University robotics laboratories need an outdoor rover that carries their sensors over grass, gravel and paths and records what they see. It is a four-wheeled research rover with a sensor mast. Students add and move sensors every term with hand tools, and change the battery in the field without disturbing a calibrated sensor. It works on dry days, in dust and grass cuttings, and goes indoors when it rains.

The laboratory supplies the sensors:
- dome lidar, 65 × 65 mm, four M3 on 48 × 36 mm
- stereo cameras, 175 and 125 mm wide
- four 29 mm square cameras
- 45 mm square thermal camera
- radar, 128 × 88 mm
- forward scanner, 104 mm wide
- inertial unit
- two floodlights, 102 × 132 mm

A stop button must cut the drives and hold the rover on a slope while recording goes on. Two people must be able to pull a dead rover away.

This is a middle-priced product. The maker is a small sheet-metal and machining shop that cannot pay for moulds or casting patterns, and two people assemble each rover.

| Target | Value |
|---|---|
| Yearly volume | 12 |
| Width, for doorways | at most 800 mm |
| Length | at most 850 mm |
| Height | at most 950 mm |
| Mass without payload | at most 65 kg |
| Spare payload | 8 kg, four M5 on 200 × 100 mm |
| Speed on the level | at least 1.5 m/s |
| Slope, climbed and held | 15° |
| Path width for turning round | 1.2 m |
| Ground clearance | at least 70 mm |
| Stop from full speed | within 1 m, without tipping |
| Supply | 25.6 V nominal |
| Run time at 300 W average | 2 h |
| Lidar view | whole horizon, down to 7° below level |

The designer's answer:

I size everything at the brief's limits: 65 kg plus 8 kg of payload is 73 kg, or 716 N. On a 15° slope the weight pulls back with 185 N. Turf adds about 55 N at a rolling coefficient of 0.08, so the wheels must push 240 N. For bumps I take 3 g. A rigid four-wheeler on rough ground can stand on two diagonal wheels, so one wheel may see 716 × 3 / 2 = 1,074 N.

**Turning round on a 1.2 m path**

Steered front wheels lose at once. With a 400 mm wheelbase and 30° of lock, the turning centre lies 400 / tan 30° = 693 mm from the middle of the rear axle, and the rover sweeps more than 2 m. I steer by driving the two sides at different speeds. The far corners of the tyres then sweep a circle of at most 1.02 m.

The price is scrubbing. With 0.7 friction, a spot turn needs 716 × 0.7 × 200 / (2 × 302) = 166 N a side. On 320 mm turf tyres that is 26.5 N m. A 500 mm wheelbase would need 33 N m, so I keep to 400 mm, which leaves 80 mm between the tyres.

Four small gearmotors, one a wheel, would avoid chains. But when only one wheel a side grips, that wheel has to do all the work, and a half-size motor would fall short. One motor a side with a chain to both axles can give its whole torque to either wheel. Each motor is 350 W at 3,000 rpm, or 1.11 N m; through 25:1 at 90% that gives 25 N m. The slope needs 240 / 2 × 0.16 = 19 N m a side. The spot turn at full mass is just over the rating but well under the 50 N m peak, and the control board holds the current to 18 A over a minute. At 120 rpm the rover runs at 2.0 m/s.

Each gearmotor with its brake and encoder is 270 mm long, and only 338 mm lies between the inner drive plates. Two in line do not fit. I build both sides alike and turn one half round, so the motors pass each other with their axes 224 mm apart. This has a cost. The chain tensioner is on the slack run on the right when driving forwards, but on the tight run on the left. At peak the chain pulls 50 / 0.0326 = 1.5 kN, and its 77° bend loads that idler with 1.9 kN. A clamped M10 screw carries the idler, and a jack screw under the belly holds it down. The tensioner is set from outside, through a plugged port between the tyres.

**Keeping wheel loads out of the gearbox**

Each axle runs in two bought flange bearings, one outside the hull wall and one on the inner plate, with their rings' middles 94 mm apart. The wheel's middle is 57 mm outboard of the first. The plates are 6 mm 6061, laser cut, then bored and reamed. Turned pilots centre the bearings and spigoted spacers line up the plates, so alignment does not depend on bolt clearance. Axles are 20 mm C45, turned, with milled keyways. The hubs are 6061 and take the bought rims on four M8 bolts. A sheet wall and roof shut each chain off from the bay.

**A hull that opens without unwiring the battery**

A welded tube frame would need a jig, straightening and a skin as well. At twelve a year I fold the hull from laser-cut 5052: a 2.5 mm pan with front wall, floor and rear wall, two flanged sides, and a 2 mm cover with a front hatch. Clinch nuts replace loose ones at the seams. The sheets are powder coated.

The pan's rear wall rises into a notch in the cover. It carries stop button, isolator, charge socket and fan, so the cover lifts off without them. The battery lies on its side under the right motor, strapped to a drawer in acetal runners. Four thumb screws free the rear door, the plug is pulled and the drawer slides out. Nothing on the mast is touched.

**A mast that changes every term**

A folded sheet mast would be lighter, but each new sensor would mean new holes. I use 30 mm slotted 6063 profile, sawn and tapped, with M8 end screws. Drop-in nuts hold a sensor anywhere along a slot. The frame is 360 mm wide over its uprights and 365 mm high, braced by two rear posts. Its rails spread the load along the edges of the deck with three M6 screws each. Most sensor holders have awkward shapes and small loads, so they are printed in nylon powder, which needs no tooling. The lidar stands on a milled aluminium riser on the sensor plate, which lifts its view over the cable ties and conducts its heat away.

**Power and stopping**

A 25.6 V, 30 Ah lithium iron phosphate pack holds 768 Wh; two hours at 300 W take 600 Wh. It feeds an 80 A fuse, the isolator, and a contactor ahead of the two-channel motor driver. The computer and sensors have their own 12 V converter ahead of the contactor. The stop button breaks the supply to contactor coil and brakes, and the driver's enable line, so recording continues.

The spring brakes give 1.0 × 25 = 25 N m a side, or 2 × 25 / 0.16 = 313 N at the ground, against 185 N on the slope. At 73 kg that stops the rover from 2 m/s in about 0.5 m on the level. Down the 15° slope it would take 1.1 m, so the base board holds the rover to 1.3 m/s unless the computer reports, from the inertial unit, a slope under 5°. From 1.3 m/s it stops down the slope in about 0.5 m.

Battery and motor leads are single cores. The long ones run in P-clips along floor and walls; the left motor's are tied together. The leads to the deck run as one bundle through a grommet in the hatch's flap, with a loop that lets the lid open. They unplug inside the hatch.

**Assembly and service**

Runners, clips and electronics go into the pan first. Each side is built on the bench with its axles, motor and chain, then lowered in. The rear panel and the hull's wiring follow, then the cover with its mast, the lamps, sensors and wheels, and last the battery. The two encoder leads have like plugs, so the direction test is done one side at a time with the wheels raised.

**Check against the brief**

- Width 727 mm, length 738 mm with lamps, height 821 mm: met.
- Mass: estimated at 52 to 59 kg. To be weighed.
- Payload: four M5 nuts on 200 × 100 mm in the rear deck. Pattern met; deck stiffness under 8 kg to be tested.
- Speed 2.0 m/s: met at the motors' rated speed.
- Slope: met by calculation, climbing and holding.
- Turning: 1.02 m, met. Long spot turns at full mass will reach the current limit.
- Ground clearance: 85 mm to the belly, 81.7 mm under the jack screws' heads, met.
- Stopping: distance met by calculation, with the speed limit on slopes. Tipping to be tested. Laden, I estimate that it tips at 0.67 g. The brakes give 313 / (60 × 9.81) = 0.53 g at the lighter mass estimate, and 0.53 / cos 15° = 0.55 g facing down the 15° slope. Brakes of 1.2 N m would give 0.66 g there, which leaves almost no margin.
- Supply 25.6 V: met. Run time: 2.5 h at 300 W by calculation, to be tested.
- Lidar: taking the dome's middle as its optical centre, the mast leaves it clear to 8° at the worst place, over the cable ties at the left end of the top beam. Past its own collar 7° is missed as drawn: the rim lies 0.5 mm below that centre and 24 mm out, which stops the view at 1.2°. The laboratory must be asked for the true optical centre, which has to lie 3 mm above the rim; otherwise another lidar is needed.
- Battery change without disturbing the sensors: met.
- Dust and grass cuttings: not met yet. The fan draws air through 26 open slots, 5 × 30 mm, in the cover's sides. They need filters, and the cooling must be worked out with these in place.
- Stop with recording running: met by the circuit, to be tested.
- Pulling a dead rover: two rear handles, and a release lever on each brake. The right motor's lever lies about 230 mm behind the hatch opening, an awkward reach, to be tested: only about 55 mm is free between that motor and the deck. If a hand can't turn the lever there, it needs a rod that turns it from outside the rear wall, which isn't in the model yet.
- Cost: not costed. Parts and hours must be priced before release.

Other weak spots I accept: the foam under the lid keeps out dust, not rain. The left lamp's lead slides out as the lid opens and must be fed back by hand. The mast stands on 2 mm sheet, so its sway must be measured before calibration is trusted. That one stays open: if the mast sways too far, the deck needs stiffeners under the rails.

design.py (build123d, millimetres) builds the pieces and their assembly, and ends with product, the parts list, where each made piece names the folder of its shop programs. Its other words: bodies: what moves as one, the first standing still; joins: how the copies of a body hold; joints: a tree, each at 0 in the pose drawn; holds_by: the pair that keeps a setting, or hand, or load; stops: copies that meet at the end of a range; loops: pins that close a linkage; couples: gears, screws, belts and cables; rolls: how it runs on the floor; cables: drawn only; order: each copy with the way it comes from, and how far; show: about six seconds of the product at work; along: threaded on before the wire is fixed; carries: the load of its use; yearly: how many are made in a year; spec: the ratings, loads, sizes and flows of such a product; drives: what moves each axis; tools: tool points with their payload. Part 1 of 5:

FILE: design.py
"""Four-wheel skid-steer research rover with a sensor gantry. x runs across, y to the rear, z up."""
import math

from build123d import *


# ---------------------------------------------------------------- screws
PITCH = {3: 0.5, 4: 0.7, 5: 0.8, 6: 1, 8: 1.25, 10: 1.5}
CLEAR = {3: 3.4, 4: 4.5, 5: 5.5, 6: 6.6, 8: 9, 10: 11}  # clearance holes
CAP_HEAD = {3: (5.5, 2.5), 4: (7, 3), 5: (8.5, 4), 6: (10, 5), 8: (13, 6), 10: (16, 8)}  # ISO 4762: head, key
BUTTON_HEAD = {3: (5.7, 1.65, 2), 4: (7.6, 2.2, 2.5), 5: (9.5, 2.75, 3), 6: (10.5, 3.3, 4)}  # ISO 7380: head, height, key
HEX_HEAD = {8: (13, 5.3), 10: (16, 6.4)}  # ISO 4017: flats, height
LOCK_NUT = {3: (5.5, 2.4, 4), 4: (7, 3.2, 5), 5: (8, 4.7, 6.2), 8: (13, 6.8, 9.2), 10: (16, 8.4, 11.4)}  # ISO 10511: flats, hexagon, height
BOLT_FLANGE, FLANGE_HEAD_H = (17.9, 1.2), 8  # DIN 6921 and 6926 M8: diameter and rim; their flanges bridge the spigots' holes
CLINCH = {4: (5.4, 7.9), 5: (6.4, 8.7)}  # self-clinching nuts: hole, body
WASHER = {5: (5.3, 10, 1), 6: (6.4, 12, 1.6), 10: (10.5, 20, 2)}  # ISO 7089: bore, outside, thickness
SPRING_WASHER, WAVE_WASHER = (8.1, 14.8, 2), (5.3, 10, 0.5)  # DIN 127 B M8, DIN 137 M5
STANDOFF_D, STANDOFF_L = 4.2, 10
THUMB_HEAD, THUMB_COLLAR = (20, 4), (10, 7.5)  # DIN 464 M5: diameter and height
CLIP_D, BUNDLE_CLIP_D, CLIP_W, CLIP_T, CLIP_LEGS, CLIP_BEND, CLIP_REACH = 13, 20, 12, 1.4, 3, 1, 8  # nylon P-clips: bores, band, both legs, the upper one's bend, and from the bore to the screw
SLOT_NUT_ENDS, SLOT_NUT_BALL = (-5, 11), (7, 3.5)  # from the thread; the ball's place and diameter

# ---------------------------------------------------------------- hull
HALF_W = 230
HALF_L = 290
BELLY_Z, DECK_Z = 85, 375
COVER_T, COVER_DEPTH = 2, 138
COVER_PLAY = 0.4  # a side, over the lower hull; the skirts spring in under their screws
HULL_T, HULL_TOP = 2.5, 262
HULL_X, HULL_Y = HALF_W - COVER_T - COVER_PLAY, HALF_L - COVER_T - COVER_PLAY
SIDE_FLANGE = 26
CORNER_X = 214  # screws into the flanges of the hull's sides
CORNER_Z = 124
GUARD_SCREW_Z, SEAM_Z = 200, 250
SEAM_YS, BELLY_YS = (-40, 40), (-240, -80, 80, 240)  # the side screws lie between the tyres
REST_YS, REST_Z = (-200, 200), DECK_Z - COVER_DEPTH - CAP_HEAD[5][0] / 2  # the skirts stand on four screw heads, with the seam's holes in line
PANEL_HALF, PANEL_TOP, SKIRT_NOTCH, SKIRT_LIP = 180, 369, 172, 22  # the pan's rear wall rises into a notch of the cover, and carries the switches
SEAM_REAR_XS, SEAM_REAR_Z = (-110, 110), 361
DOORWAY, SILL_Z, DOOR_LAP, DOOR_SCREWS = (200, 148), 100, (16, 8), (216, 120)  # the battery's way out
DOOR_Z = SILL_Z + DOORWAY[1] / 2
HANDLE_X, HANDLE_Z, HANDLE_SPAN, HANDLE_OUT, HANDLE_D = 145, 160, 96, 40, 10
VENT_AT, VENT, VENT_PITCH, VENTS = (-200, 345), (5, 30), 10, 13  # air inlets in the side skirts
PAYLOAD_Y, PAYLOAD_HOLES = 205, (200, 100)  # four M5 nuts in the rear deck
MOTOR_NOTCH = (76, 19, 8)  # width, depth and radius; a way for the motor's screws and sprocket
LID_W, LID_GAP, LID_R, LID_OPEN = 300, 1, 3, 60
LID_HOLE_Y, LID_HOLE = -181, 4
HINGE_Y, HINGE_W, HINGE_T, HINGE_KNUCKLE, HINGE_PIN, HINGE_ROLL = -43.2, 25, 0.8, 3.4, 1.8, 20
HINGE_XS, HINGE_ROW = (-120, -60, 0, 60, 120), 7.1
GROMMET_X, GROMMET_Z, GROMMET = 106, 318, (30, 24, 37, 2.2)  # hole, bore, flange and its thickness
LAMP_GROMMET_X, LAMP_GROMMET_Z, LAMP_GROMMET = 186, 280, (16, 12, 21, 2)  # behind the right lamp; its plug passes through
LEDGE_X, LEDGE_W, LEDGE_T, LEDGE_ENDS = 139, 36, 1.5, (-272, -60)
STUD_X, STUD_YS = 163, (-235, -155, -75)
LEDGE_GAP, LEDGE_SPACER_W = 2, 20
GASKET_X, GASKET_W, GASKET_T, GASKET_FRONT = 151, 6, 3, -244  # squeezed into the ledge's gap; 2 mm of its width lie under the lid
MAGNET_X, MAGNET_YS, MAGNET_D = 144, (-264, -252), 10
STAY_X, STAY_W, STAY_T, STAY_SLOT_START = 130, 16, 2, 52
STAY_PIVOT, STAY_PIN = (-258, 358), (-200, 352)  # y and z: on the lid, and under the right ledge
STAY_BRACKET, STAY_STUD_X, STAY_STUD_PITCH, ANCHOR_L = (40, 20), 117, 24, 100  # length and foot

# ---------------------------------------------------------------- drive; u along the hull, v above the axles, w outboard
TYRE_R, TYRE_W, TREAD_DEPTH = 160, 122, 4.5  # turf tyre 13 x 5.00-6
TREAD_ROWS, BLOCK_PITCH, BLOCK_W, BLOCK_H, BLOCK_VEE = 52, 32, 29, 15.3, 5
BEAD_R, RIM_W, RIM_FLANGE_R, RIM_WELL_R, RIM_T = 76, 88, 88, 68, 1.5  # 6 inch rim
AXLE_U = 200  # half the wheelbase
AXLES_AT = ((-AXLE_U, 0), (AXLE_U, 0))
MOTOR_AT, IDLER_AT, IDLER_SLOT = (112, 120), (32, 64.5), (48, 68)
SLIDE, SLIDE_ENDS, JACK_THREAD, JACK_FOOT = (20, 15), (-111.5, 12.5), 30, 30  # the idler's slide: section, and ends from the idler's axis
KEY_PORT_V, KEY_PORT = 56, (30, 35, 2)  # a way for the key to the idler's screw, between the tyres: hole, plug and its lip
SPACERS_AT = ((-115, 0), (0, 0), (115, 0), (110, 52))
PLATE_T, PLATE_END, PLATE_HALF, PLATE_CORNER = 6, 260, 30, 14
PLATE_WINDOW, PLATE_WINDOW_US = (84, 34), (-57.5, 57.5)
OUTER_LUG, INNER_TOWER = ((150, 30), (128, 68), (92, 68), (70, 30)), ((175, 30), (158, 166), (62, 166), (8, 90), (-12, 30))
SPACER_D, SPACER_L, SPIGOT_D, SPIGOT_L, BUSH_D, BUSH_BORE = 18, 43, 12, 4, 25, 10.5
PILOT_D, PILOT_BORE, PILOT_FLANGE, PILOT_PLAY = 40, 33, 3, 0.05  # rings that centre the bearings in the plates' bores
BEARING_RECESS = (50.8, 3.2)  # machined centring recess in the back of the flange unit
END_PLATE = (8.5, 30, 5)  # bore, outside, thickness
BEARING_BOLTS, BEARING_FLANGE, BEARING_RING, BEARING_BACK = 90, 12, 31, 2.3  # flange unit UCFL204: bolts, flange, inner ring and its set-back
AXLE_D, AXLE_PLAY, AXLE_SEAT, COLLAR_D, COLLAR_L, HUB_SEAT, AXLE_THREAD = 20, 0.02, 124, 27, 9, 34.5, 18
KEY_W, KEY_L, KEY_DEPTH, KEYWAY_TOP = 6, 25, 3.5, 12.8  # DIN 6885 for a 20 mm shaft
SLEEVE_BORE, LONG_SLEEVE = 20.5, 25
HUB_D, HUB_BOSS, HUB_BOSS_L, HUB_FLANGE, HUB_PILOT, HUB_PILOT_L, HUB_PCD = 120, 44, 19, 12, 50, 4, 100
HUB_WINDOW, HUB_WINDOW_PCD = 28, 82
CHAIN_PITCH, CHAIN_ROLLER, CHAIN_PLATE_H, CHAIN_LINKS = 12.7, 8.51, 11.8, 90  # ISO 606 08B-1
CHAIN_WIDTHS = (7.75, 11.3, 14.4)  # between the inner plates, over them, over the outer plates
TEETH, TOOTH_W, SPROCKET_OD, SPROCKET_HUB, SPROCKET_L = 16, 7.2, 70, 45, 28
IDLER_RING_D, IDLER_RING_L = 18, 18
GEARBOX_D, GEARBOX_L, GEARBOX_PILOT, GEARBOX_PCD = 80, 88, 50, 70
MOTOR_D, MOTOR_L, BRAKE_D, BRAKE_L, ENCODER_D, ENCODER_L = 77, 130, 76, 32, 44, 20
LEVER_BOSS, LEVER_STEM, LEVER_OUT, LEVER = (16, 8), 8, 36, (44, 10, 12)  # the brake's hand release
GUARD_T, GUARD_WS, GUARD_FOOT, GUARD_EAVE, GUARD_RIDGE = 1, (172, 222), 28, 60, (60, 150, 172)
GUARD_GAP, GUARD_CLIP_AT = 1.5, (-112, 65)  # round the guard's wall; a cable clip on it
OUTER_W = HULL_X - HULL_T - PLATE_T  # inboard faces of the two drive plates
INNER_W = OUTER_W - SPACER_L - GUARD_T - PLATE_T
WALL_W = OUTER_W - SPACER_L  # the chain's side of the guard's wall, which lies on the inner plate
JACK_W = INNER_W - SLIDE[1] / 2
CHAIN_W = HULL_X + BEARING_BACK - LONG_SLEEVE - TOOTH_W / 2
SPROCKET_END_W = CHAIN_W + TOOTH_W / 2 - SPROCKET_L
SHORT_SLEEVE = SPROCKET_END_W - INNER_W + BEARING_BACK
BUSH_L = CHAIN_W - IDLER_RING_L / 2 - WALL_W
SHOULDER_W = HULL_X + BEARING_BACK + BEARING_RING
HUB_L = HUB_BOSS_L + HUB_FLANGE + HUB_PILOT_L
WHEEL_W = SHOULDER_W + COLLAR_L + HUB_BOSS_L + HUB_FLANGE + RIM_T
AXLE_KEYS = (SPROCKET_END_W + SPROCKET_L / 2 - SHOULDER_W, COLLAR_L + HUB_SEAT / 2)  # middles, from the axle's shoulder
PITCH_R = CHAIN_PITCH / 2 / math.sin(math.pi / TEETH)

# ---------------------------------------------------------------- electrics in the hull
FLOOR_Z = BELLY_Z + HULL_T
BATTERY, BATTERY_Y, BATTERY_PLAY = (175, 260, 130), 62, 0.5
PLUG_AT, PLUG, PLUG_SOCKET, PLUG_POLES = (55, 85), (35, 48, 15), 15, 16  # SB50 size, on the battery's rear end
TRAY_Z, TRAY_TAB, TRAY_SHOULDER, TRAY_WINDOW, TRAY_WINDOW_X = SILL_Z + 1, (80, 48), 3.5, (56, 220), 52
RUNNER, RUNNER_Y, RUNNER_GROOVE, RUNNER_FLARE, RUNNER_SCREW_PITCH = (18, 300, 22), 90, (6, 3), (6, 1), 130  # groove: depth, width; flare: length, each side
RUNNER_X = BATTERY[0] / 2 + BATTERY_PLAY  # inner faces
RUNNER_SCREW_X = RUNNER_X + (RUNNER[0] + RUNNER_GROOVE[0]) / 2
STRAP_T, STRAP_W, STRAP_FOOT, STRAP_STUD_X, STRAP_STUD_OUT, STRAP_STUD_UP = 2, 50, 32, 13, 20, 30
PAD_T, PAD_SQUEEZED, PAD_L, PAD_Y = 4, 3, 40, 105
TRAY_ENDS = (-BATTERY[1] / 2 - BATTERY_PLAY - HULL_T, HULL_Y - PAD_SQUEEZED - BATTERY_Y)  # from the battery's middle
SHELF_Y, SHELF, BUFFER_AT, BUFFER_D, BUFFER_H, BUFFER_THREAD = -180, (250, 190), (112, 82), 15, 15, 4
SHELF_Z = FLOOR_Z + BUFFER_H + HULL_T
FOOT_T = 3  # fixing flanges of the units on the shelf
BOARD_AT, BOARD, BOARD_T, BOARD_HOLES = (-45, -48), (120, 76), 1.6, (110, 66)
BOARD_PLUGS = {"right encoder": (-42, 31), "left encoder": (-25, 31), "driver": (-9, 31), "right brake": (3, 31), "left brake": (13, 31), "coil": (23, 31), "bus": (33, 31), "fan": (43, 31),
               "stop": (53, 13), "supply": (53, -13), "right lamp": (38, -31), "left lamp": (25, -31), "trigger": (-22, -31), "receiver": (-36, -31), "usb": (-55, 0)}
DRIVER_AT, DRIVER, DRIVER_HOLES = (-55, 42), (90, 70, 26), ((-39, -29), (39, -29), (-39, 29), (39, 29))
CONVERTER_AT, CONVERTER, CONVERTER_HOLES = (45, 48), (64, 56, 30), ((-38, 0), (38, 0))
CONTACTOR_AT, CONTACTOR_D, CONTACTOR_H, CONTACTOR_HOLES = (42, -42), 42, 52, ((0, -28), (0, 28))
DIODE_AT, DIODE, DIODE_HOLES = (84, -40), (25, 38, 12), ((0, -26), (0, 26))
BUS_AT, BUS, STRIP_HOLES = (110, 0), (18, 50, 14), ((0, -31), (0, 31))
FUSE_AT, FUSE = (122, 238), (24, 50, 22)  # on the floor, beside the battery's plug
BLADE_FUSES_AT, BLADE_FUSES, BLADE_FUSE_HOLES = (50, 9), (50, 18, 22), ((-31, 0), (31, 0))
STOP_AT, ISOLATOR_AT, PANEL_HOLE, PANEL_KEY = (-100, 306), (100, 306), 22.3, (3.2, 12.95)  # x and z on the rear wall
SOCKET_AT, SOCKET_HOLE, CHARGE_FUSE_AT, CHARGE_FUSE_HOLE, CHARGE_FUSE_L = (140, 298), 20.2, (140, 332), 16.2, 42
FAN_AT, FAN, FAN_L, FAN_HOLES, FAN_BORE, FAN_HUB, GRILLE_PITCH, GRILLE_SLOTS = (0, 306), 80, 25, 71.5, 76.4, 35, 8, 9
TRUNK_X, TRUNK_CLIP_YS, REAR_CLIP_Z = 126, (-30, 60, 150), 232  # the leads run along the floor, outside the runners
BUNDLE_CLIP_X, INNER_PAD_AT = -30, (80, 215)  # inside the front wall
POWER_LANES = ((-3.1, -1.4), (3.1, -1.4), (0, 3))  # the leads' places in a clip's bore
MOTOR_LANES, CONTROL_LANES = ((2.9, -2.5), (2.9, 2.5)), ((-1.4, 4.2), (-1.4, -4.2), (-4.4, 0), (-0.6, 0))
MOTOR_TIE_AT = (-6, -168, 262)  # gathers the left motor's leads, clear of its brake lever

# ---------------------------------------------------------------- gantry
PROFILE, SLOT_W, SLOT_LIP, SLOT_INSIDE, SLOT_DEPTH, SLOT_FLOOR = 30, 8, 2, 16.5, 9, 8.9  # 30 x 30, slot 8
CORE_HOLE, CORNER_HOLE, CORNER_HOLE_AT, PROFILE_R = 6.8, 3.4, 11.4, 2
END_THREAD, JOINT_HOLE, JOINT_BORE = 17, 8.5, 14  # M8 end joints
GANTRY_Y, GANTRY_H = -30, 365  # front face and height over the deck
RAIL_X, RAIL_FRONT = 205, -75
RAIL_L, RAIL_SCREW_YS = 250, (-55, 50, 155)
UPRIGHT_X, MIDDLE_Z, TOP_OVERHANG = 165, 557, 30
POST_X, POST_Y = 135, 115
BEAM_L, UPRIGHT_L, MIDDLE_L = 2 * RAIL_X - PROFILE, GANTRY_H - 2 * PROFILE, 2 * UPRIGHT_X - PROFILE
TOP_L, POST_L, TIE_L = 2 * UPRIGHT_X + PROFILE + TOP_OVERHANG, MIDDLE_Z - DECK_Z - PROFILE / 2, POST_Y - GANTRY_Y - PROFILE / 2
BASE_Z, TOP_Z, FRAME_Y = DECK_Z + PROFILE / 2, DECK_Z + GANTRY_H - PROFILE / 2, GANTRY_Y + PROFILE / 2  # middles of the beams
BRACKET, BRACKET_W, BRACKET_T, BRACKET_RIB, BRACKET_SLOT = 35, 28, 4, 3, (15, 20)
CAP_T = 3.5
SENSOR_PLATE, SENSOR_PLATE_T, SENSOR_PLATE_XS = (304, 70), 5, (-70, 70)
LIDAR_Y, LIDAR, LIDAR_R, LIDAR_HOLES, RISER_H, RISER_HOLLOW = 27, 65, 6, (48, 36), 16, 30
LIDAR_BOX, LIDAR_COLLAR, LIDAR_DOME, LIDAR_H = 27, (48, 39), 41, 60
DECK_TRAY_Y, DECK_TRAY, DECK_TRAY_T, DECK_TRAY_FOOT, DECK_TRAY_SCREWS = 50, (318, 94, 14), 1.5, 27, (176, 22)
COMPUTER_AT, COMPUTER = (128, 0), (52, 90, 78)
SWITCH_AT, SWITCH = (-103, -10), (94, 58, 32)
USB_HUB_AT, USB_HUB = (56, -4), (66, 44, 28)
RADIO_AT, RADIO = (-34, 31), (38, 26, 76)
PLUG_H = 12  # plugs in the sockets of the deck units

# ---------------------------------------------------------------- sensors and their mounts
EAR_T = 5
STEREO, STEREO_BASE, STEREO_Z, STEREO_BACK, STEREO_HOLES = (175, 33, 30), 120, 749, 7, 80
MINI, MINI_LENSES, MINI_Z, MINI_HOLES = (124.5, 26.5, 30), (-39, 24), 694, 60
MINI_PLUG = (27, 8, 16)
STATUS_LIGHT, STEREO_LIGHT_X, MINI_LIGHT_X = (4, 0.5), 32, 56
BLOCK, BLOCK_WINDOW, BLOCK_TAB = (110, 36), (58, 15, 4), (80, 9.5, 24)  # width and depth; recess; tab behind the lower camera
CAMERA, CAMERA_L, CAMERA_HOLES, CAMERA_RING = 29, 42, (8, 24), (28, 3.5)  # C-mount, 1 inch x 32
POD_X, POD_ZS, POD, POD_DEPTH, POD_WALL, POD_EAR, POD_SCREWS, POD_RIB = 132, (678, 612), 46, 33, 3, (-10, 32), (-2, 24), 4
WIDE_LENS, ZOOM_LENS, SMALL_LENS = (32, 28), (43, 42), (25, 22)  # diameter, length
THERMAL_X, THERMAL_UP, THERMAL, THERMAL_L, THERMAL_WINDOW, THERMAL_SCREWS = -71, 56, 45, 52, 23, (38, 18)
THERMAL_POD, THERMAL_WALL, THERMAL_NECK, FOOT_W, FOOT_SCREWS = (60, 45, 54), 4, 8, 92, 78
THERMAL_SIDE_SCREWS, THERMAL_NOTCH, THERMAL_NOTCH_PITCH = ((12, -18), (12, 18)), (16, 3, 2), 38  # y and z from the camera's front; notches in the mount's top edge
SMALL_CAMERA_UP, SMALL_CAMERA_OUT = 104, 34
RADAR_X, RADAR_UP, RADAR = 123, 7, (128, 32, 88)
RADAR_HOLES, RADAR_PLATE, RADAR_EAR_X, RADAR_EAR_W, RADAR_SIDE_UP = (90, 56), (76, 8), 48, 20, 29
SCANNER, SCANNER_BOW, SCANNER_OUT, SCANNER_SHELF = (104, 50, 45), 5, 19, 9
SCANNER_LIGHT, SCANNER_LIGHT_AT, SCANNER_RECESS, SCANNER_RECESS_AT = (10, 6), (6, 43), (26, 5, 1), (8, 28)  # on its top
SCANNER_HOLES = (64, 5)  # spacing, and distance behind the beam's face
SCANNER_PLATE, SCANNER_WINDOW = (94, 26.5), (18, 28, 19)  # plate; middle, width and height of its windows
IMU_X, IMU_BRACKET, IMU_SCREWS, IMU, IMU_HOLES = 90, (50, 8, 26, 6), 29, (50, 34, 22), 36
SINK, SINK_M4, SINK_M3 = 4.5, 8, 6.5  # counterbores in the printed mounts
SCREW_SEAT = 8  # plastic under the head of a camera screw
SPARE_NUT_X, SPARE_SCREW = 124, 8
REEL_Z, REEL_D = 590, 92
REEL_CORE, REEL_W, REEL_CHEEK = 50, 20, 3
LAMP_Z, LAMP_Y, LAMP, LAMP_WINDOW, LAMP_LEDS = 289, -366, (102, 132), (80, 114), (36, 40)
LAMP_FRONT, LAMP_RIM, LAMP_BACK, LAMP_GLASS, LAMP_GLAND = 12, 10, 28, 3, 36  # from the pivot
LAMP_BRACKET_W, LAMP_BRACKET_T, LAMP_SCREW_Z = 30, 2.5, 330
LOOM_X, LOOM_PITCH, CABLE_PAD_AT, CABLE_PAD = -177, 7, (8, 220), (36, 32)  # the left loom's first cable; the patch that holds the lamp's lead
STRAP_BORE, BUNDLE_R = 19, 6.4  # ties round the cable bundle; circle on which its cables lie
LOOM_TIE, TAPE = (12, 1.5, 6.5), (19, 0.5, 6)  # width, thickness and bore
WHITE_TAPE_AT, BLUE_TIE_AT = (-216.5, -44, 545), (246, -200, 398.5)  # a wrap round the loom's two outer cables; a band round the bundle
BEAM_STRAP_X, BEAM_STRAP_W, BEAM_STRAP_T, BEAM_STRAP_LEAN = -151.5, 14, 1, 36  # wound aslant round the top beam
COUPLER, COUPLER_AT, COUPLER_WAY = (16, 22), (-186, -48, 472), (3, 0, -2)  # an M12 plug and socket in a camera's lead

LOW = (Align.CENTER, Align.CENTER, Align.MIN)
HIGH = (Align.CENTER, Align.CENTER, Align.MAX)
X, Y, Z = Vector(1, 0, 0), Vector(0, 1, 0), Vector(0, 0, 1)


def at(point, way, across=None):
    """A place whose z axis points that way."""
    way = Vector(way)
    return Location(Plane(Vector(point), x_dir=across or (X if abs(way.X) < 0.9 else Y), z_dir=way))


def grid(dx, dy):
    return [(i * dx / 2, j * dy / 2) for j in (-1, 1) for i in (-1, 1)]


def polar(d, count, start=0):
    return [(d / 2 * math.cos(a), d / 2 * math.sin(a)) for a in (math.radians(start + 360 * k / count) for k in range(count))]


def beside(middle, offsets):
    return [(middle[0] + x, middle[1] + y) for x, y in offsets]


def strip(points, t, plane=Plane.XY):
    """Section of bent sheet, t thick to the left of the line through points; the inside radius is t."""
    line = [Vector(p) for p in points]
    ways = [(b - a).normalized() for a, b in zip(line, line[1:])]
    lefts = [Z.cross(w) for w in ways]
    other = [line[0] + lefts[0] * t, *(p + (a + b) * (t / (1 + a.dot(b))) for p, a, b in zip(line[1:], lefts, lefts[1:])), line[-1] + lefts[-1] * t]
    with BuildSketch(plane) as section:
        Polygon(*line, *other[::-1], align=None)
        for p, q, a, b in zip(line[1:], other[1:], ways, ways[1:]):
            for corner, radius in zip((p, q) if a.cross(b).Z > 0 else (q, p), (2 * t, t)):
                fillet(section.vertices().sort_by_distance(corner)[0], radius)
    return section.sketch


def flange(start, out, leg, t):
    """Section of a flange that leaves a web (top face on z = 0) at start and folds down; the inside radius is t."""
    with BuildSketch(Plane(Vector(start), x_dir=out, z_dir=out.cross(Z))) as section:
        with BuildLine():
            RadiusArc((0, 0), (2 * t, -2 * t), 2 * t)
            Polyline((2 * t, -2 * t), (2 * t, -leg), (t, -leg), (t, -2 * t))
            RadiusArc((t, -2 * t), (0, -t), -t)
            Line((0, -t), (0, 0))
        make_face()
    return section.sketch


def on_rear(point, out=0):
    """A place on the outer face of the pan's rear wall, at x and z."""
    return at((point[0], HULL_Y + out, point[1]), Y)


def clip_arm(d):
    """From a P-clip's bore to its screw."""
    return d / 2 + CLIP_REACH


# ================================================================ hull
RUNNER_SCREWS = [(s * RUNNER_SCREW_X, RUNNER_Y + k * RUNNER_SCREW_PITCH) for s in (-1, 1) for k in (-1, 0, 1)]
FLOOR_CLIP_SCREWS = [(s * (TRUNK_X + clip_arm(CLIP_D)), y) for s in (-1, 1) for y in TRUNK_CLIP_YS]
REAR_CLIP_SCREWS = [(s * (TRUNK_X + clip_arm(CLIP_D)), REAR_CLIP_Z) for s in (-1, 1)]
HANDLE_SCREWS = beside((0, HANDLE_Z), grid(2 * HANDLE_X, HANDLE_SPAN))
DOOR_NUTS = beside((0, DOOR_Z), grid(*DOOR_SCREWS))
SEAM_REAR = [(x, SEAM_REAR_Z) for x in SEAM_REAR_XS]
FAN_SCREWS = beside(FAN_AT, grid(FAN_HOLES, FAN_HOLES))
BUNDLE_STUD_X = BUNDLE_CLIP_X + clip_arm(BUNDLE_CLIP_D)


def make_hull_pan():
    """Front wall, floor and rear wall in one; the origin is under the middle of the floor."""
    height, rear = HULL_TOP - BELLY_Z, Plane((0, HULL_Y, -BELLY_Z), x_dir=X, z_dir=-Y)
    with BuildPart() as pan:
        extrude(strip([(-HULL_Y, height), (-HULL_Y, 0), (HULL_Y, 0), (HULL_Y, height)], HULL_T, Plane.YZ), amount=HULL_X, both=True)
        with BuildSketch(rear) as panel:
            with Locations((0, HULL_TOP)):
                Rectangle(2 * PANEL_HALF, PANEL_TOP - HULL_TOP, align=(Align.CENTER, Align.MIN))
            fillet(panel.vertices().group_by(Axis.Y)[-1], 8)
        extrude(amount=HULL_T)
        with BuildSketch(rear):
            with Locations((0, DOOR_Z)):
                RectangleRounded(*DOORWAY, 3)
            for points, d in ((DOOR_NUTS + SEAM_REAR, CLINCH[5][0]), (HANDLE_SCREWS + REAR_CLIP_SCREWS, CLEAR[5]), (FAN_SCREWS, CLEAR[4]),
                              ([STOP_AT, ISOLATOR_AT], PANEL_HOLE), ([SOCKET_AT], SOCKET_HOLE), ([CHARGE_FUSE_AT], CHARGE_FUSE_HOLE)):
                with Locations(*points):
                    Circle(d / 2)
            with Locations(STOP_AT, ISOLATOR_AT):  # keyways of the 22 mm panel holes, IEC 60947-5-1
                Rectangle(*PANEL_KEY, align=(Align.CENTER, Align.MAX))
            for k in range(GRILLE_SLOTS):  # the fan's grille
                x = (k - GRILLE_SLOTS // 2) * GRILLE_PITCH
                with Locations((FAN_AT[0] + x, FAN_AT[1])):
                    SlotOverall(round(math.sqrt(FAN_BORE ** 2 - 4 * x ** 2)), VENT[0], rotation=90)
        extrude(amount=HULL_T, mode=Mode.SUBTRACT)
        for points, d in (([(s * CORNER_X, y) for s in (-1, 1) for y in BELLY_YS] + RUNNER_SCREWS + FLOOR_CLIP_SCREWS, CLEAR[5]),
                          (beside((0, SHELF_Y), grid(2 * BUFFER_AT[0], 2 * BUFFER_AT[1])) + beside(FUSE_AT, STRIP_HOLES), CLEAR[4]),
                          ([(s * JACK_W, s * IDLER_AT[0]) for s in (-1, 1)], CLEAR[6])):
            with Locations(*points):
                Hole(d / 2, 2 * HULL_T)
        with Locations(*[at((s * CORNER_X, 0, z - BELLY_Z), Y) for s in (-1, 1) for z in (CORNER_Z, GUARD_SCREW_Z, SEAM_Z)]):
            Hole(CLEAR[5] / 2, HALF_L)
        with Locations(at((BUNDLE_STUD_X, -HULL_Y, SEAM_Z - BELLY_Z), Y)):  # behind the lid's flap
            Hole(2.5, 2 * HULL_T)
    return pan.part


def make_battery_door():
    with BuildPart() as door:
        with BuildSketch():
            RectangleRounded(DOORWAY[0] + 2 * DOOR_LAP[0], DOORWAY[1] + 2 * DOOR_LAP[1], 8)
            with GridLocations(*DOOR_SCREWS, 2, 2):
                Circle(CLEAR[5] / 2, mode=Mode.SUBTRACT)
        extrude(amount=COVER_T)
    return door.part


def side_nuts():
    """The clinch nuts in a side wall: the cover's seam and its rests."""
    return [(u, z - TYRE_R) for us, z in ((SEAM_YS, SEAM_Z), (REST_YS, REST_Z)) for u in us]


def bearing_bolts():
    return [(s * AXLE_U + k * BEARING_BOLTS / 2, 0) for s in (-1, 1) for k in (-1, 1)]


def make_hull_side():
    """Side wall with three flanges; the origin is on its outer face, midway between the axles."""
    end, bottom, top = HULL_Y - 3 * HULL_T, FLOOR_Z + 2 * HULL_T - TYRE_R, HULL_TOP - TYRE_R
    relief, inset = 1.6 * HULL_T, CORNER_X - HULL_X
    with BuildPart() as side:
        with BuildSketch():
            with Locations((0, (top + bottom) / 2)):
                Rectangle(2 * end, top - bottom)
            with Locations((-end, bottom), (end, bottom)):
                Circle(relief, mode=Mode.SUBTRACT)
            with Locations((MOTOR_AT[0], top)):
                RectangleRounded(MOTOR_NOTCH[0], 2 * MOTOR_NOTCH[1], MOTOR_NOTCH[2], mode=Mode.SUBTRACT)
        extrude(amount=-HULL_T)
        for s in (-1, 1):
            extrude(flange((s * end, (top + bottom + relief) / 2), X * s, SIDE_FLANGE, HULL_T), amount=(top - bottom - relief) / 2, both=True)
        extrude(flange((0, bottom), -Y, SIDE_FLANGE, HULL_T), amount=end - relief, both=True)
        for points, d in ((AXLES_AT, PILOT_D + 0.5), (bearing_bolts(), CLEAR[10]), (SPACERS_AT, CLEAR[8]), (side_nuts(), CLINCH[5][0]), ([(IDLER_AT[0], KEY_PORT_V)], KEY_PORT[0])):
            with Locations(*points):
                Hole(d / 2, HULL_T)
        for z, d in ((CORNER_Z, CLINCH[5][0]), (GUARD_SCREW_Z, CLEAR[5]), (SEAM_Z, CLINCH[5][0])):
            with Locations(at((0, z - TYRE_R, inset), X)):
                Hole(d / 2, HALF_L)
        with Locations(*[at((u, bottom, inset), Y) for u in BELLY_YS]):
            Hole(CLINCH[5][0] / 2, 3 * HULL_T)
    return side.part


def make_cover():
    """Deck with its skirts and the hatch's opening; the origin is on top of the deck."""
    bend, relief, seam = 2 * COVER_T, 1.5 * COVER_T, 0.4
    half_x, half_y, opening = HALF_W - bend, HALF_L - bend, LID_W / 2 + LID_GAP
    with BuildPart() as cover:
        with BuildSketch():
            Rectangle(2 * half_x, 2 * half_y)
            with GridLocations(2 * half_x, 2 * half_y, 2, 2):
                Circle(relief, mode=Mode.SUBTRACT)
            with Locations((0, HINGE_Y + LID_GAP / 2)):
                Rectangle(2 * opening, HALF_L, align=(Align.CENTER, Align.MAX), mode=Mode.SUBTRACT)
        extrude(amount=-COVER_T)
        extrude(flange((0, half_y), Y, COVER_DEPTH, COVER_T), amount=half_x - relief, both=True)
        for s in (-1, 1):
            extrude(flange((s * half_x, 0), X * s, COVER_DEPTH, COVER_T), amount=half_y - relief, both=True)
            extrude(flange((s * (half_x - relief + opening) / 2, -half_y), -Y, COVER_DEPTH, COVER_T), amount=(half_x - relief - opening) / 2, both=True)
        with BuildSketch(Plane.XY.offset(-COVER_DEPTH)):  # below the bends the skirts run on and close the corners
            with GridLocations(HALF_W + half_x - relief, 2 * HALF_L - COVER_T, 2, 2):
                Rectangle(bend + relief, COVER_T)
            with GridLocations(2 * HALF_W - COVER_T, HALF_L - COVER_T - seam + half_y - relief, 2, 2):
                Rectangle(COVER_T, COVER_T + relief - seam)
        extrude(amount=COVER_DEPTH - bend - COVER_T)
        for points, d in (([(x, HINGE_Y + HINGE_ROW) for x in HINGE_XS], CLEAR[3]), ([(s * STUD_X, y) for s in (-1, 1) for y in STUD_YS], 3),
                          ([(s * RAIL_X, y) for s in (-1, 1) for y in RAIL_SCREW_YS], CLEAR[6]), (beside((0, PAYLOAD_Y), grid(*PAYLOAD_HOLES)), CLINCH[5][0]),
                          (beside((0, DECK_TRAY_Y), grid(2 * DECK_TRAY_SCREWS[0], 2 * DECK_TRAY_SCREWS[1])), CLINCH[4][0])):
            with Locations(*points):
                Hole(d / 2, COVER_T)
        with BuildSketch(Plane.XZ.offset(-HALF_L)):  # the notch for the pan's switch panel
            with Locations((0, -SKIRT_LIP)):
                RectangleRounded(2 * SKIRT_NOTCH, COVER_DEPTH, 8, align=(Align.CENTER, Align.MAX))
        extrude(amount=COVER_T, mode=Mode.SUBTRACT)
        with BuildSketch(Plane.YZ):
            with Locations((VENT_AT[0], VENT_AT[1] - DECK_Z)):
                with GridLocations(VENT_PITCH, 0, VENTS, 1):
                    SlotOverall(VENT[1], VENT[0], rotation=90)
        extrude(amount=HALF_W, both=True, mode=Mode.SUBTRACT)
        with Locations(*[at((0, y, SEAM_Z - DECK_Z), X) for y in SEAM_YS], *[at((s * CORNER_X, 0, SEAM_Z - DECK_Z), Y) for s in (-1, 1)], *[at((x, HALF_L, z - DECK_Z), Y) for x, z in SEAM_REAR]):
            Hole(CLEAR[5] / 2, HALF_L)
        with Locations(*[at((s * CORNER_X, -HALF_L, LAMP_SCREW_Z - DECK_Z), Y) for s in (-1, 1)]):
            Hole(CLINCH[5][0] / 2, COVER_T)
        with Locations(at((LAMP_GROMMET_X, -HALF_L, LAMP_GROMMET_Z - DECK_Z), Y)):
            Hole(LAMP_GROMMET[0] / 2 + 0.1, COVER_T)  # with room for the powder coat
    return cover.part


def stay_studs():
    return [(STAY_STUD_X, STAY_PIVOT[0] + s * STAY_STUD_PITCH / 2) for s in (-1, 1)]


def make_lid():
    """Hatch with its front flap; the origin is the cover's."""
    with BuildPart() as lid:
        extrude(strip([(HINGE_Y - LID_GAP / 2, 0), (-HALF_L, 0), (-HALF_L, -COVER_DEPTH)], COVER_T, Plane.YZ), amount=LID_W / 2, both=True)
        fillet(lid.edges().filter_by(Axis.Y).group_by(Axis.Z)[0], LID_R)
        with Locations(*[(x, HINGE_Y - HINGE_ROW) for x in HINGE_XS]):
            Hole(CLEAR[3] / 2, COVER_T)
        with Locations(*stay_studs()):
            Hole(1.5, COVER_T)
        with Locations((0, LID_HOLE_Y)):
            Hole(LID_HOLE / 2, COVER_T)
        with Locations(at((GROMMET_X, -HALF_L, GROMMET_Z - DECK_Z), Y)):
            Hole(GROMMET[0] / 2, COVER_T)
    return lid.part


def ledge_outline(width):
    """The origin is on the middle stud; the outer edge is the ledge's."""
    with BuildSketch() as outline:
        with Locations((LEDGE_X + LEDGE_W - width / 2 - STUD_X, sum(LEDGE_ENDS) / 2 - STUD_YS[1])):
            RectangleRounded(width, LEDGE_ENDS[1] - LEDGE_ENDS[0], 3)
        with Locations(*[(0, y - STUD_YS[1]) for y in STUD_YS]):
            Circle(CLEAR[3] / 2, mode=Mode.SUBTRACT)
    return outline.sketch


def make_lid_ledge():
    """Steel strip under the hatch's edge, on which the lid's magnets pull."""
    with BuildPart() as ledge:
        extrude(ledge_outline(LEDGE_W), amount=LEDGE_T / 2, both=True)
    return ledge.part


def make_ledge_spacer():
    with BuildPart() as spacer:
        extrude(ledge_outline(LEDGE_SPACER_W), amount=LEDGE_GAP / 2, both=True)
    return spacer.part


def make_lid_gasket():
    """Soft open-cell polyurethane foam, 4 kPa at 40% squeeze, under the gap beside the lid: it keeps dust out, not rain."""
    with BuildPart() as gasket:
        Box(GASKET_W, LEDGE_ENDS[1] - GASKET_FRONT, GASKET_T, align=LOW)
    return gasket.part


HINGE_AT = Vector(0, HINGE_Y, DECK_Z + HINGE_KNUCKLE / 2)
STAY_WAY = (Vector(0, *STAY_PIN) - Vector(0, *STAY_PIVOT)).normalized()
STAY_REACH = (HINGE_AT + (Vector(0, *STAY_PIVOT) - HINGE_AT).rotate(Axis.X, -LID_OPEN) - Vector(0, *STAY_PIN)).length  # from pivot to pin with the lid open


def make_lid_stay():
    """Slides on a friction pin; the slot's end stops the lid short of the sensors. The origin is on its pivot."""
    with BuildPart() as stay:
        with BuildSketch():
            with Locations((STAY_REACH / 2, 0)):
                SlotCenterToCenter(STAY_REACH, STAY_W)
            Circle(CLEAR[5] / 2, mode=Mode.SUBTRACT)
            end = STAY_REACH - (CLEAR[5] - 5) / 2
            with Locations(((STAY_SLOT_START + end) / 2, 0)):
                SlotCenterToCenter(end - STAY_SLOT_START, CLEAR[5], mode=Mode.SUBTRACT)
        extrude(amount=STAY_T)
    return stay.part


def stay_angle(section, length, drop, studs):
    """An angle that hangs under z = 0 on two studs, with an M5 hole in its leg."""
    with BuildPart() as angle:
        extrude(strip(section, STAY_T, Plane.XZ), amount=length / 2, both=True)
        fillet(angle.edges().filter_by(Axis.X).group_by(Axis.Z)[0], STAY_W / 2)
        with Locations(*studs):
            Hole(CLEAR[3] / 2, STAY_T)
        with Locations(at((0, *drop), X)):
            Hole(CLEAR[5] / 2, STAY_T)
    return angle.part


BRACKET_AT = Vector(STAY_X - WASHER[5][2], STAY_PIVOT[0], DECK_Z - COVER_T)
ANCHOR_AT = Vector(STAY_X + STAY_T + WASHER[5][2], sum(STUD_YS[:2]) / 2, DECK_Z - COVER_T - LEDGE_GAP - LEDGE_T)


def make_stay_bracket():
    drop = STAY_PIVOT[1] - BRACKET_AT.Z
    return stay_angle([(0, drop - STAY_W / 2), (0, 0), (-STAY_BRACKET[1], 0)], STAY_BRACKET[0], (0, drop), beside((-BRACKET_AT.X, -BRACKET_AT.Y), stay_studs()))


def make_stay_anchor():
    drop = STAY_PIN[1] - ANCHOR_AT.Z
    return stay_angle([(LEDGE_X + LEDGE_W - ANCHOR_AT.X, 0), (0, 0), (0, drop - STAY_W / 2)], ANCHOR_L, (STAY_PIN[0] - ANCHOR_AT.Y, drop), [(STUD_X - ANCHOR_AT.X, y - ANCHOR_AT.Y) for y in STUD_YS[:2]])


def make_lamp_bracket():
    """The origin is on its back, level with the lamp's middle."""
    half, pivot = LAMP[1] / 2 + LAMP_BRACKET_T, LAMP_Y + HALF_L
    with BuildPart() as bracket:
        extrude(strip([(pivot - LAMP_FRONT, -half), (0, -half), (0, half), (pivot - LAMP_FRONT, half)], LAMP_BRACKET_T, Plane.YZ), amount=LAMP_BRACKET_W / 2, both=True)
        fillet(bracket.edges().filter_by(Axis.Z).group_by(Axis.Y)[0], 8)
        with Locations((0, pivot), *[at((0, 0, z - LAMP_Z), Y) for z in (SEAM_Z, LAMP_SCREW_Z)]):
            Hole(CLEAR[5] / 2, half)
    return bracket.part


# ================================================================ drive
def drive_plate(top):
    """Outline and holes that the inner and the outer plate share."""
    with BuildSketch() as plate:
        Polygon((-PLATE_END, -PLATE_HALF), (PLATE_END, -PLATE_HALF), (PLATE_END, PLATE_HALF), *top, (-PLATE_END, PLATE_HALF), align=None)
        crown = plate.vertices().filter_by(lambda v: v.Y > MOTOR_AT[1])
        fillet(plate.vertices().filter_by(lambda v: v.Y < MOTOR_AT[1]), PLATE_CORNER)
        for corner in crown:
            fillet(plate.vertices().sort_by_distance(corner)[0], GEARBOX_D / 2)
        for points, d in ((AXLES_AT, PILOT_D), (bearing_bolts(), CLEAR[10]), (SPACERS_AT, SPIGOT_D)):  # pilots' and spigots' holes are H7
            with Locations(*points):
                Circle(d / 2, mode=Mode.SUBTRACT)
        with Locations(*[(u, 0) for u in PLATE_WINDOW_US]):
            SlotOverall(*PLATE_WINDOW, mode=Mode.SUBTRACT)
    return plate.sketch


def make_outer_plate():
    with BuildPart() as plate:
        extrude(drive_plate(OUTER_LUG), amount=PLATE_T)
    return plate.part


def motor_and_idler_holes():
    with BuildSketch() as holes:
        with Locations(MOTOR_AT):
            Circle(GEARBOX_PILOT / 2 + 0.15)
            with PolarLocations(GEARBOX_PCD / 2, 4, 45):
                Circle(CLEAR[6] / 2)
        with Locations((IDLER_AT[0], sum(IDLER_SLOT) / 2)):  # the idler slides down to take up the chain
            SlotCenterToCenter(IDLER_SLOT[1] - IDLER_SLOT[0], CLEAR[10], rotation=90)
    return holes.sketch


def make_inner_plate():
    with BuildPart() as plate:
        with BuildSketch():
            add(drive_plate(INNER_TOWER))
            with Locations((IDLER_AT[0], -PLATE_HALF)):  # a foot that stands on the floor beside the jack screw, and takes its pull
                Rectangle(JACK_FOOT, TYRE_R - PLATE_HALF - FLOOR_Z, align=(Align.CENTER, Align.MAX))
        extrude(amount=PLATE_T)
        extrude(motor_and_idler_holes(), amount=PLATE_T, mode=Mode.SUBTRACT)
    return plate.part


def turned_tube(outside, bore, length):
    with BuildPart() as tube:
        Cylinder(outside / 2, length, align=LOW)
        chamfer(tube.edges().filter_by(GeomType.CIRCLE), 0.5)
        Hole(bore / 2)
    return tube.part


def make_plate_spacer():
    """Its spigots hold the two plates' bores in line; the origin is on a shoulder."""
    with BuildPart() as spacer:
        with Locations((0, 0, SPACER_L / 2)):
            Cylinder(SPACER_D / 2, SPACER_L)
            Cylinder((SPIGOT_D - PILOT_PLAY) / 2, SPACER_L + 2 * SPIGOT_L)
        rims = spacer.edges().filter_by(GeomType.CIRCLE)
        chamfer(rims.filter_by(lambda e: e.radius > SPIGOT_D / 2 or not -1 < e.center().Z < SPACER_L + 1), 0.5)
        Hole(JOINT_HOLE / 2)
    return spacer.part


def make_bearing_pilot():
    """Its flange lies in the bearing's recess and its spigot in the plate's bore; the origin is on its shoulder."""
    bore, spigot, rim = PILOT_BORE / 2, (PILOT_D - PILOT_PLAY) / 2, (BEARING_RECESS[0] - PILOT_PLAY) / 2
    with BuildPart() as pilot:
        with BuildSketch(Plane.XZ) as section:
            Polygon((bore, -PLATE_T), (spigot, -PLATE_T), (spigot, 0), (rim, 0), (rim, PILOT_FLANGE), (bore, PILOT_FLANGE), align=None)
            chamfer(section.vertices().filter_by(lambda v: v.X > bore + 1 and abs(v.Y) > 1), 0.5)
        revolve(axis=Axis.Z)
    return pilot.part


def make_end_plate():
    """Clamps the hub, or the bearings' rings and the sprocket, against the axle's collar."""
    return make_ring(*END_PLATE)


def make_idler_slide():
    """The nut of the idler's screw, on whose axis the origin lies; a jack screw under the belly draws it down."""
    with BuildPart() as slide:
        with Locations((0, sum(SLIDE_ENDS) / 2)):
            Box(SLIDE[0], SLIDE_ENDS[1] - SLIDE_ENDS[0], SLIDE[1])
        Hole(5)  # M10
        with Locations(at((0, SLIDE_ENDS[0], 0), Y)):
            Hole(3, JACK_THREAD)  # M6
    return slide.part


def make_idler_bush():
    return turned_tube(BUSH_D, BUSH_BORE, BUSH_L)


def make_long_sleeve():
    return turned_tube(COLLAR_D, SLEEVE_BORE, LONG_SLEEVE)


def make_short_sleeve():
    return turned_tube(COLLAR_D, SLEEVE_BORE, SHORT_SLEEVE)


def make_axle():
    """The origin is on the shoulder that the outer bearing stands against; z points outboard."""
    r, end = (AXLE_D - AXLE_PLAY) / 2, COLLAR_L + HUB_SEAT
    with BuildPart() as axle:
        with BuildSketch(Plane.XZ) as section:
            Polygon((0, -AXLE_SEAT), (r, -AXLE_SEAT), (r, 0), (COLLAR_D / 2, 0), (COLLAR_D / 2, COLLAR_L), (r, COLLAR_L), (r, end), (0, end), align=None)
            chamfer(section.vertices().filter_by(lambda v: v.X > 1 and not -1 < v.Y < COLLAR_L + 1), 1)
            chamfer(section.vertices().group_by(Axis.X)[-1], 0.5)
        revolve(axis=Axis.Z)
        with Locations((0, 0, -AXLE_SEAT), (0, 0, end)):
            Hole(4, AXLE_THREAD)  # M8
        with BuildSketch(Plane.YZ.offset(AXLE_D / 2 - KEY_DEPTH)):
            with Locations(*[(0, z) for z in AXLE_KEYS]):
                SlotOverall(KEY_L, KEY_W, rotation=90)
        extrude(amount=KEY_W, mode=Mode.SUBTRACT)
    return axle.part

def make_hub():
    """The origin is on the face that stands against the axle's collar."""
    face, pilot = HUB_BOSS_L + HUB_FLANGE, HUB_PILOT / 2 - 0.1
    with BuildPart() as hub:
        with BuildSketch(Plane.XZ) as section:
            Polygon((AXLE_D / 2, 0), (HUB_BOSS / 2, 0), (HUB_BOSS / 2, HUB_BOSS_L), (HUB_D / 2, HUB_BOSS_L), (HUB_D / 2, face), (pilot, face), (pilot, HUB_L), (AXLE_D / 2, HUB_L), align=None)
            chamfer(section.vertices().filter_by(lambda v: v.X > HUB_D / 2 - 1 or not 1 < v.Y < HUB_L - 1), 0.5)
        revolve(axis=Axis.Z)
        with Locations((KEYWAY_TOP / 2, 0)):
            Box(KEYWAY_TOP, KEY_W, HUB_L, align=LOW, mode=Mode.SUBTRACT)
        with PolarLocations(HUB_PCD / 2, 4, 45):
            Hole(4)  # M8
        with PolarLocations(HUB_WINDOW_PCD / 2, 4):
            Hole(HUB_WINDOW / 2)
    return hub.part


def guard_roof():
    end, (first, last, ridge) = HULL_Y - 2 * HULL_T, GUARD_RIDGE
    return [(end, GUARD_EAVE), (last, ridge), (first, ridge), (-end, GUARD_EAVE)]


def make_chain_guard():
    """A roof over the chain, from the hull's front flange to its rear one."""
    roof = guard_roof()
    with BuildPart() as guard:
        extrude(strip([(roof[0][0], GUARD_FOOT), *roof, (roof[-1][0], GUARD_FOOT)], GUARD_T), amount=GUARD_WS[1] - GUARD_WS[0])
        with Locations(at((0, GUARD_SCREW_Z - TYRE_R, CORNER_X - GUARD_WS[0]), X)):
            Hole(CLINCH[5][0] / 2, HALF_L)
    return guard.part


def make_guard_wall():
    """Shuts the chain off from the bay, from the floor to the roof; the inner plate's bolts clamp it."""
    roof, floor = guard_roof(), FLOOR_Z - TYRE_R
    with BuildPart() as wall:
        with BuildSketch() as outline:
            Polygon((roof[0][0], floor), *roof, (roof[-1][0], floor), align=None)
            offset(amount=-GUARD_T - GUARD_GAP, kind=Kind.INTERSECTION)
            fillet(outline.vertices(), 5)
            for points, d in ((AXLES_AT, SPROCKET_HUB + 3), (bearing_bolts(), CLEAR[10]), (SPACERS_AT, SPIGOT_D + 0.5), ([(GUARD_CLIP_AT[0] + clip_arm(CLIP_D), GUARD_CLIP_AT[1])], CLEAR[5])):
                with Locations(*points):
                    Circle(d / 2, mode=Mode.SUBTRACT)
        extrude(amount=GUARD_T)
        extrude(motor_and_idler_holes(), amount=GUARD_T, mode=Mode.SUBTRACT)
    return wall.part


# ================================================================ carriers of the electrics
def foot_studs():
    return [(s * STRAP_STUD_X, BATTERY[1] / 2 + BATTERY_PLAY + STRAP_STUD_OUT) for s in (-1, 1)]


def make_battery_tray():
    """The drawer: its edges run in the runners, its shoulders stop on their ends, and the door presses on its rear lip. The origin is under the battery's middle."""
    (front, rear), relief = TRAY_ENDS, 3 * HULL_T
    half, shoulder = RUNNER_X + RUNNER_GROOVE[0] - BATTERY_PLAY, RUNNER_Y + RUNNER[1] / 2 - BATTERY_Y
    with BuildPart() as tray:
        extrude(strip([(front, TRAY_TAB[1]), (front, 0), (rear, 0), (rear, TRAY_TAB[1])], HULL_T, Plane.YZ), amount=TRAY_TAB[0] / 2, both=True)
        fillet(tray.edges().filter_by(Axis.Y).group_by(Axis.Z)[-1], 5)
        with BuildSketch() as plate:
            for wide, start in ((half, front + relief), (half + TRAY_SHOULDER, shoulder)):
                with Locations((0, start)):
                    Rectangle(2 * wide, rear - relief - start, align=(Align.CENTER, Align.MIN))
            chamfer(plate.vertices().group_by(Axis.Y)[0], 4)
        extrude(amount=HULL_T)
        with BuildSketch():
            with GridLocations(2 * TRAY_WINDOW_X, 0, 2, 1):
                RectangleRounded(*TRAY_WINDOW, 8)
        extrude(amount=HULL_T, mode=Mode.SUBTRACT)
        with Locations(*foot_studs(), *[at((s * STRAP_STUD_X, front, HULL_T + STRAP_STUD_UP), Y) for s in (-1, 1)]):
            Hole(2.5, HULL_T)
    return tray.part


def make_battery_runner():
    """The origin is under the middle of its grooved face."""
    (width, length, height), (depth, gap), (run, flare) = RUNNER, RUNNER_GROOVE, RUNNER_FLARE
    half = [(-length / 2, gap / 2 + flare), (run - length / 2, gap / 2), (length / 2 - run, gap / 2), (length / 2, gap / 2 + flare)]
    with BuildPart() as runner:
        Box(*RUNNER, align=(Align.MIN, Align.CENTER, Align.MIN))
        with BuildSketch(Plane.YZ):
            with Locations((0, TRAY_Z - FLOOR_Z + gap / 2)):
                Polygon(*[(y, -z) for y, z in half], *half[::-1], align=None)
        extrude(amount=depth, mode=Mode.SUBTRACT)
        with Locations((RUNNER_SCREW_X - RUNNER_X, 0)):
            with GridLocations(0, RUNNER_SCREW_PITCH, 1, 3):
                Hole(2.5)  # M5
    return runner.part


def make_battery_strap():
    """Its front leg forks over the studs in the tray's front wall; the origin is under the battery's middle."""
    front, rear, top, toe = TRAY_ENDS[0], BATTERY[1] / 2 + BATTERY_PLAY, BATTERY[2] + PAD_SQUEEZED, STRAP_STUD_UP - 10
    with BuildPart() as strap:
        extrude(strip([(front, toe), (front, top), (rear, top), (rear, 0), (rear + STRAP_FOOT, 0)], STRAP_T, Plane.YZ), amount=STRAP_W / 2, both=True)
        with Locations(*foot_studs()):
            Hole(CLEAR[5] / 2, STRAP_T)
        with BuildSketch(Plane.XZ.offset(-front)):
            with Locations(*[(s * STRAP_STUD_X, toe) for s in (-1, 1)]):
                SlotCenterToCenter(2 * (STRAP_STUD_UP - toe + 1), CLEAR[5], rotation=90)
        extrude(amount=STRAP_T, mode=Mode.SUBTRACT)
    return strap.part


def make_battery_pad():
    with BuildPart() as pad:
        with BuildSketch():
            RectangleRounded(STRAP_W - 4, PAD_L, 3)
        extrude(amount=PAD_T)
    return pad.part


def shelf_screws():
    return [p for middle, holes in ((DRIVER_AT, DRIVER_HOLES), (CONVERTER_AT, CONVERTER_HOLES), (CONTACTOR_AT, CONTACTOR_HOLES), (DIODE_AT, DIODE_HOLES), (BUS_AT, STRIP_HOLES),
                                   (BLADE_FUSES_AT, BLADE_FUSE_HOLES)) for p in beside(middle, holes)]


def make_electronics_plate():
    """The origin is in the middle of its top face."""
    with BuildPart() as plate:
        with BuildSketch():
            RectangleRounded(*SHELF, 8)
            for points, d in ((grid(2 * BUFFER_AT[0], 2 * BUFFER_AT[1]), CLEAR[4]), (shelf_screws(), CLINCH[4][0]), (beside(BOARD_AT, grid(*BOARD_HOLES)), STANDOFF_D)):
                with Locations(*points):
                    Circle(d / 2, mode=Mode.SUBTRACT)
        extrude(amount=-HULL_T)
    return plate.part


def make_base_board():
    """Microcontroller, 5 V supply, the driver's precharge, and the switches for contactor, brakes and lamps."""
    with BuildPart() as board:
        with BuildSketch():
            Rectangle(*BOARD)
            with GridLocations(*BOARD_HOLES, 2, 2):
                Circle(1.6, mode=Mode.SUBTRACT)
        extrude(amount=BOARD_T)
    return board.part


def base_holes(size):
    """The two M3 holes under a unit on the deck tray, along its longer side."""
    return [(s * (size[0] / 2 - 8), 0) if size[0] > size[1] else (0, s * (size[1] / 2 - 8)) for s in (-1, 1)]


def deck_unit_screws():
    return [p for middle, size in ((COMPUTER_AT, COMPUTER), (SWITCH_AT, SWITCH), (USB_HUB_AT, USB_HUB), (RADIO_AT, RADIO)) for p in beside(middle, base_holes(size))]


def make_deck_tray():
    half, under = DECK_TRAY[0] / 2, DECK_TRAY[2] - DECK_TRAY_T
    with BuildPart() as tray:
        extrude(strip([(-half - DECK_TRAY_FOOT, 0), (-half, 0), (-half, under), (half, under), (half, 0), (half + DECK_TRAY_FOOT, 0)], DECK_TRAY_T, Plane.XZ), amount=DECK_TRAY[1] / 2, both=True)
        with GridLocations(2 * DECK_TRAY_SCREWS[0], 2 * DECK_TRAY_SCREWS[1], 2, 2):
            Hole(CLEAR[4] / 2)
        with Locations(*deck_unit_screws()):
            Hole(CLEAR[3] / 2)
    return tray.part


# ================================================================ gantry
def profile_section():
    face, floor = PROFILE / 2, PROFILE / 2 - SLOT_DEPTH
    half = [(SLOT_FLOOR / 2, floor), (SLOT_INSIDE / 2, floor + (SLOT_INSIDE - SLOT_FLOOR) / 2), (SLOT_INSIDE / 2, face - SLOT_LIP), (SLOT_W / 2, face - SLOT_LIP), (SLOT_W / 2, face)]
    with BuildSketch() as section:
        RectangleRounded(PROFILE, PROFILE, PROFILE_R)
        with PolarLocations(0, 4):
            Polygon(*half, *[(-x, y) for x, y in half[::-1]], align=None, mode=Mode.SUBTRACT)
        Circle(CORE_HOLE / 2, mode=Mode.SUBTRACT)
        with GridLocations(2 * CORNER_HOLE_AT, 2 * CORNER_HOLE_AT, 2, 2):
            Circle(CORNER_HOLE / 2, mode=Mode.SUBTRACT)
    return section.sketch


def profile(length, joints=(), tapped=False):
    """A length along x from 0. joints: where an M8 screw crosses it, its head sunk in the top face; tapped: M8 in both ends."""
    with BuildPart() as bar:
        extrude(Plane.YZ * profile_section(), amount=length)
        for x in joints:
            with Locations((x, 0, PROFILE / 2)):
                CounterBoreHole(JOINT_HOLE / 2, JOINT_BORE / 2, SLOT_DEPTH, PROFILE)
        if tapped:
            with Locations(at((0, 0, 0), X), at((length, 0, 0), X)):
                Hole(4, END_THREAD)
    return bar.part


FRONT_JOINTS = (BEAM_L / 2 - UPRIGHT_X, BEAM_L / 2 + UPRIGHT_X)
TOP_JOINTS = (TOP_OVERHANG + PROFILE / 2, TOP_L - PROFILE / 2)
UPRIGHT_JOINTS = (MIDDLE_Z - DECK_Z - PROFILE,)
RAIL_JOINTS = (FRAME_Y - RAIL_FRONT, POST_Y - RAIL_FRONT)


def make_rail():
    return profile(RAIL_L, RAIL_JOINTS)


def make_front_beam():
    return profile(BEAM_L, FRONT_JOINTS, tapped=True)


def make_rear_beam():
    return profile(BEAM_L, tapped=True)


def make_upright():
    return profile(UPRIGHT_L, UPRIGHT_JOINTS, tapped=True)


def make_middle_beam():
    return profile(MIDDLE_L, tapped=True)


def make_top_beam():
    return profile(TOP_L, TOP_JOINTS)


def make_post():
    return profile(POST_L)


def make_tie():
    return profile(TIE_L)


def make_sensor_plate():
    """The origin is under the middle of its front edge."""
    with BuildPart() as plate:
        with BuildSketch() as outline:
            Rectangle(*SENSOR_PLATE, align=(Align.CENTER, Align.MIN))
            Rectangle(LIDAR + 5, LIDAR_Y - GANTRY_Y + LIDAR / 2, align=(Align.CENTER, Align.MIN))  # tongue under the lidar
            fillet(outline.vertices(), 4)
            with Locations(*[(x, PROFILE / 2) for x in SENSOR_PLATE_XS]):
                Circle(CLEAR[5] / 2, mode=Mode.SUBTRACT)
            with Locations(*beside((0, LIDAR_Y - GANTRY_Y), grid(*LIDAR_HOLES))):
                Circle(CLEAR[3] / 2, mode=Mode.SUBTRACT)
        extrude(amount=SENSOR_PLATE_T)
    return plate.part


def make_lidar_riser():
    """Lifts the lidar's view over the stereo camera, and leads its heat into the plate."""
    with BuildPart() as riser:
        with BuildSketch():
            RectangleRounded(LIDAR, LIDAR, LIDAR_R)
        extrude(amount=RISER_H)
        Hole(RISER_HOLLOW / 2)
        with GridLocations(*LIDAR_HOLES, 2, 2):
            Hole(CLEAR[3] / 2)
    return riser.part
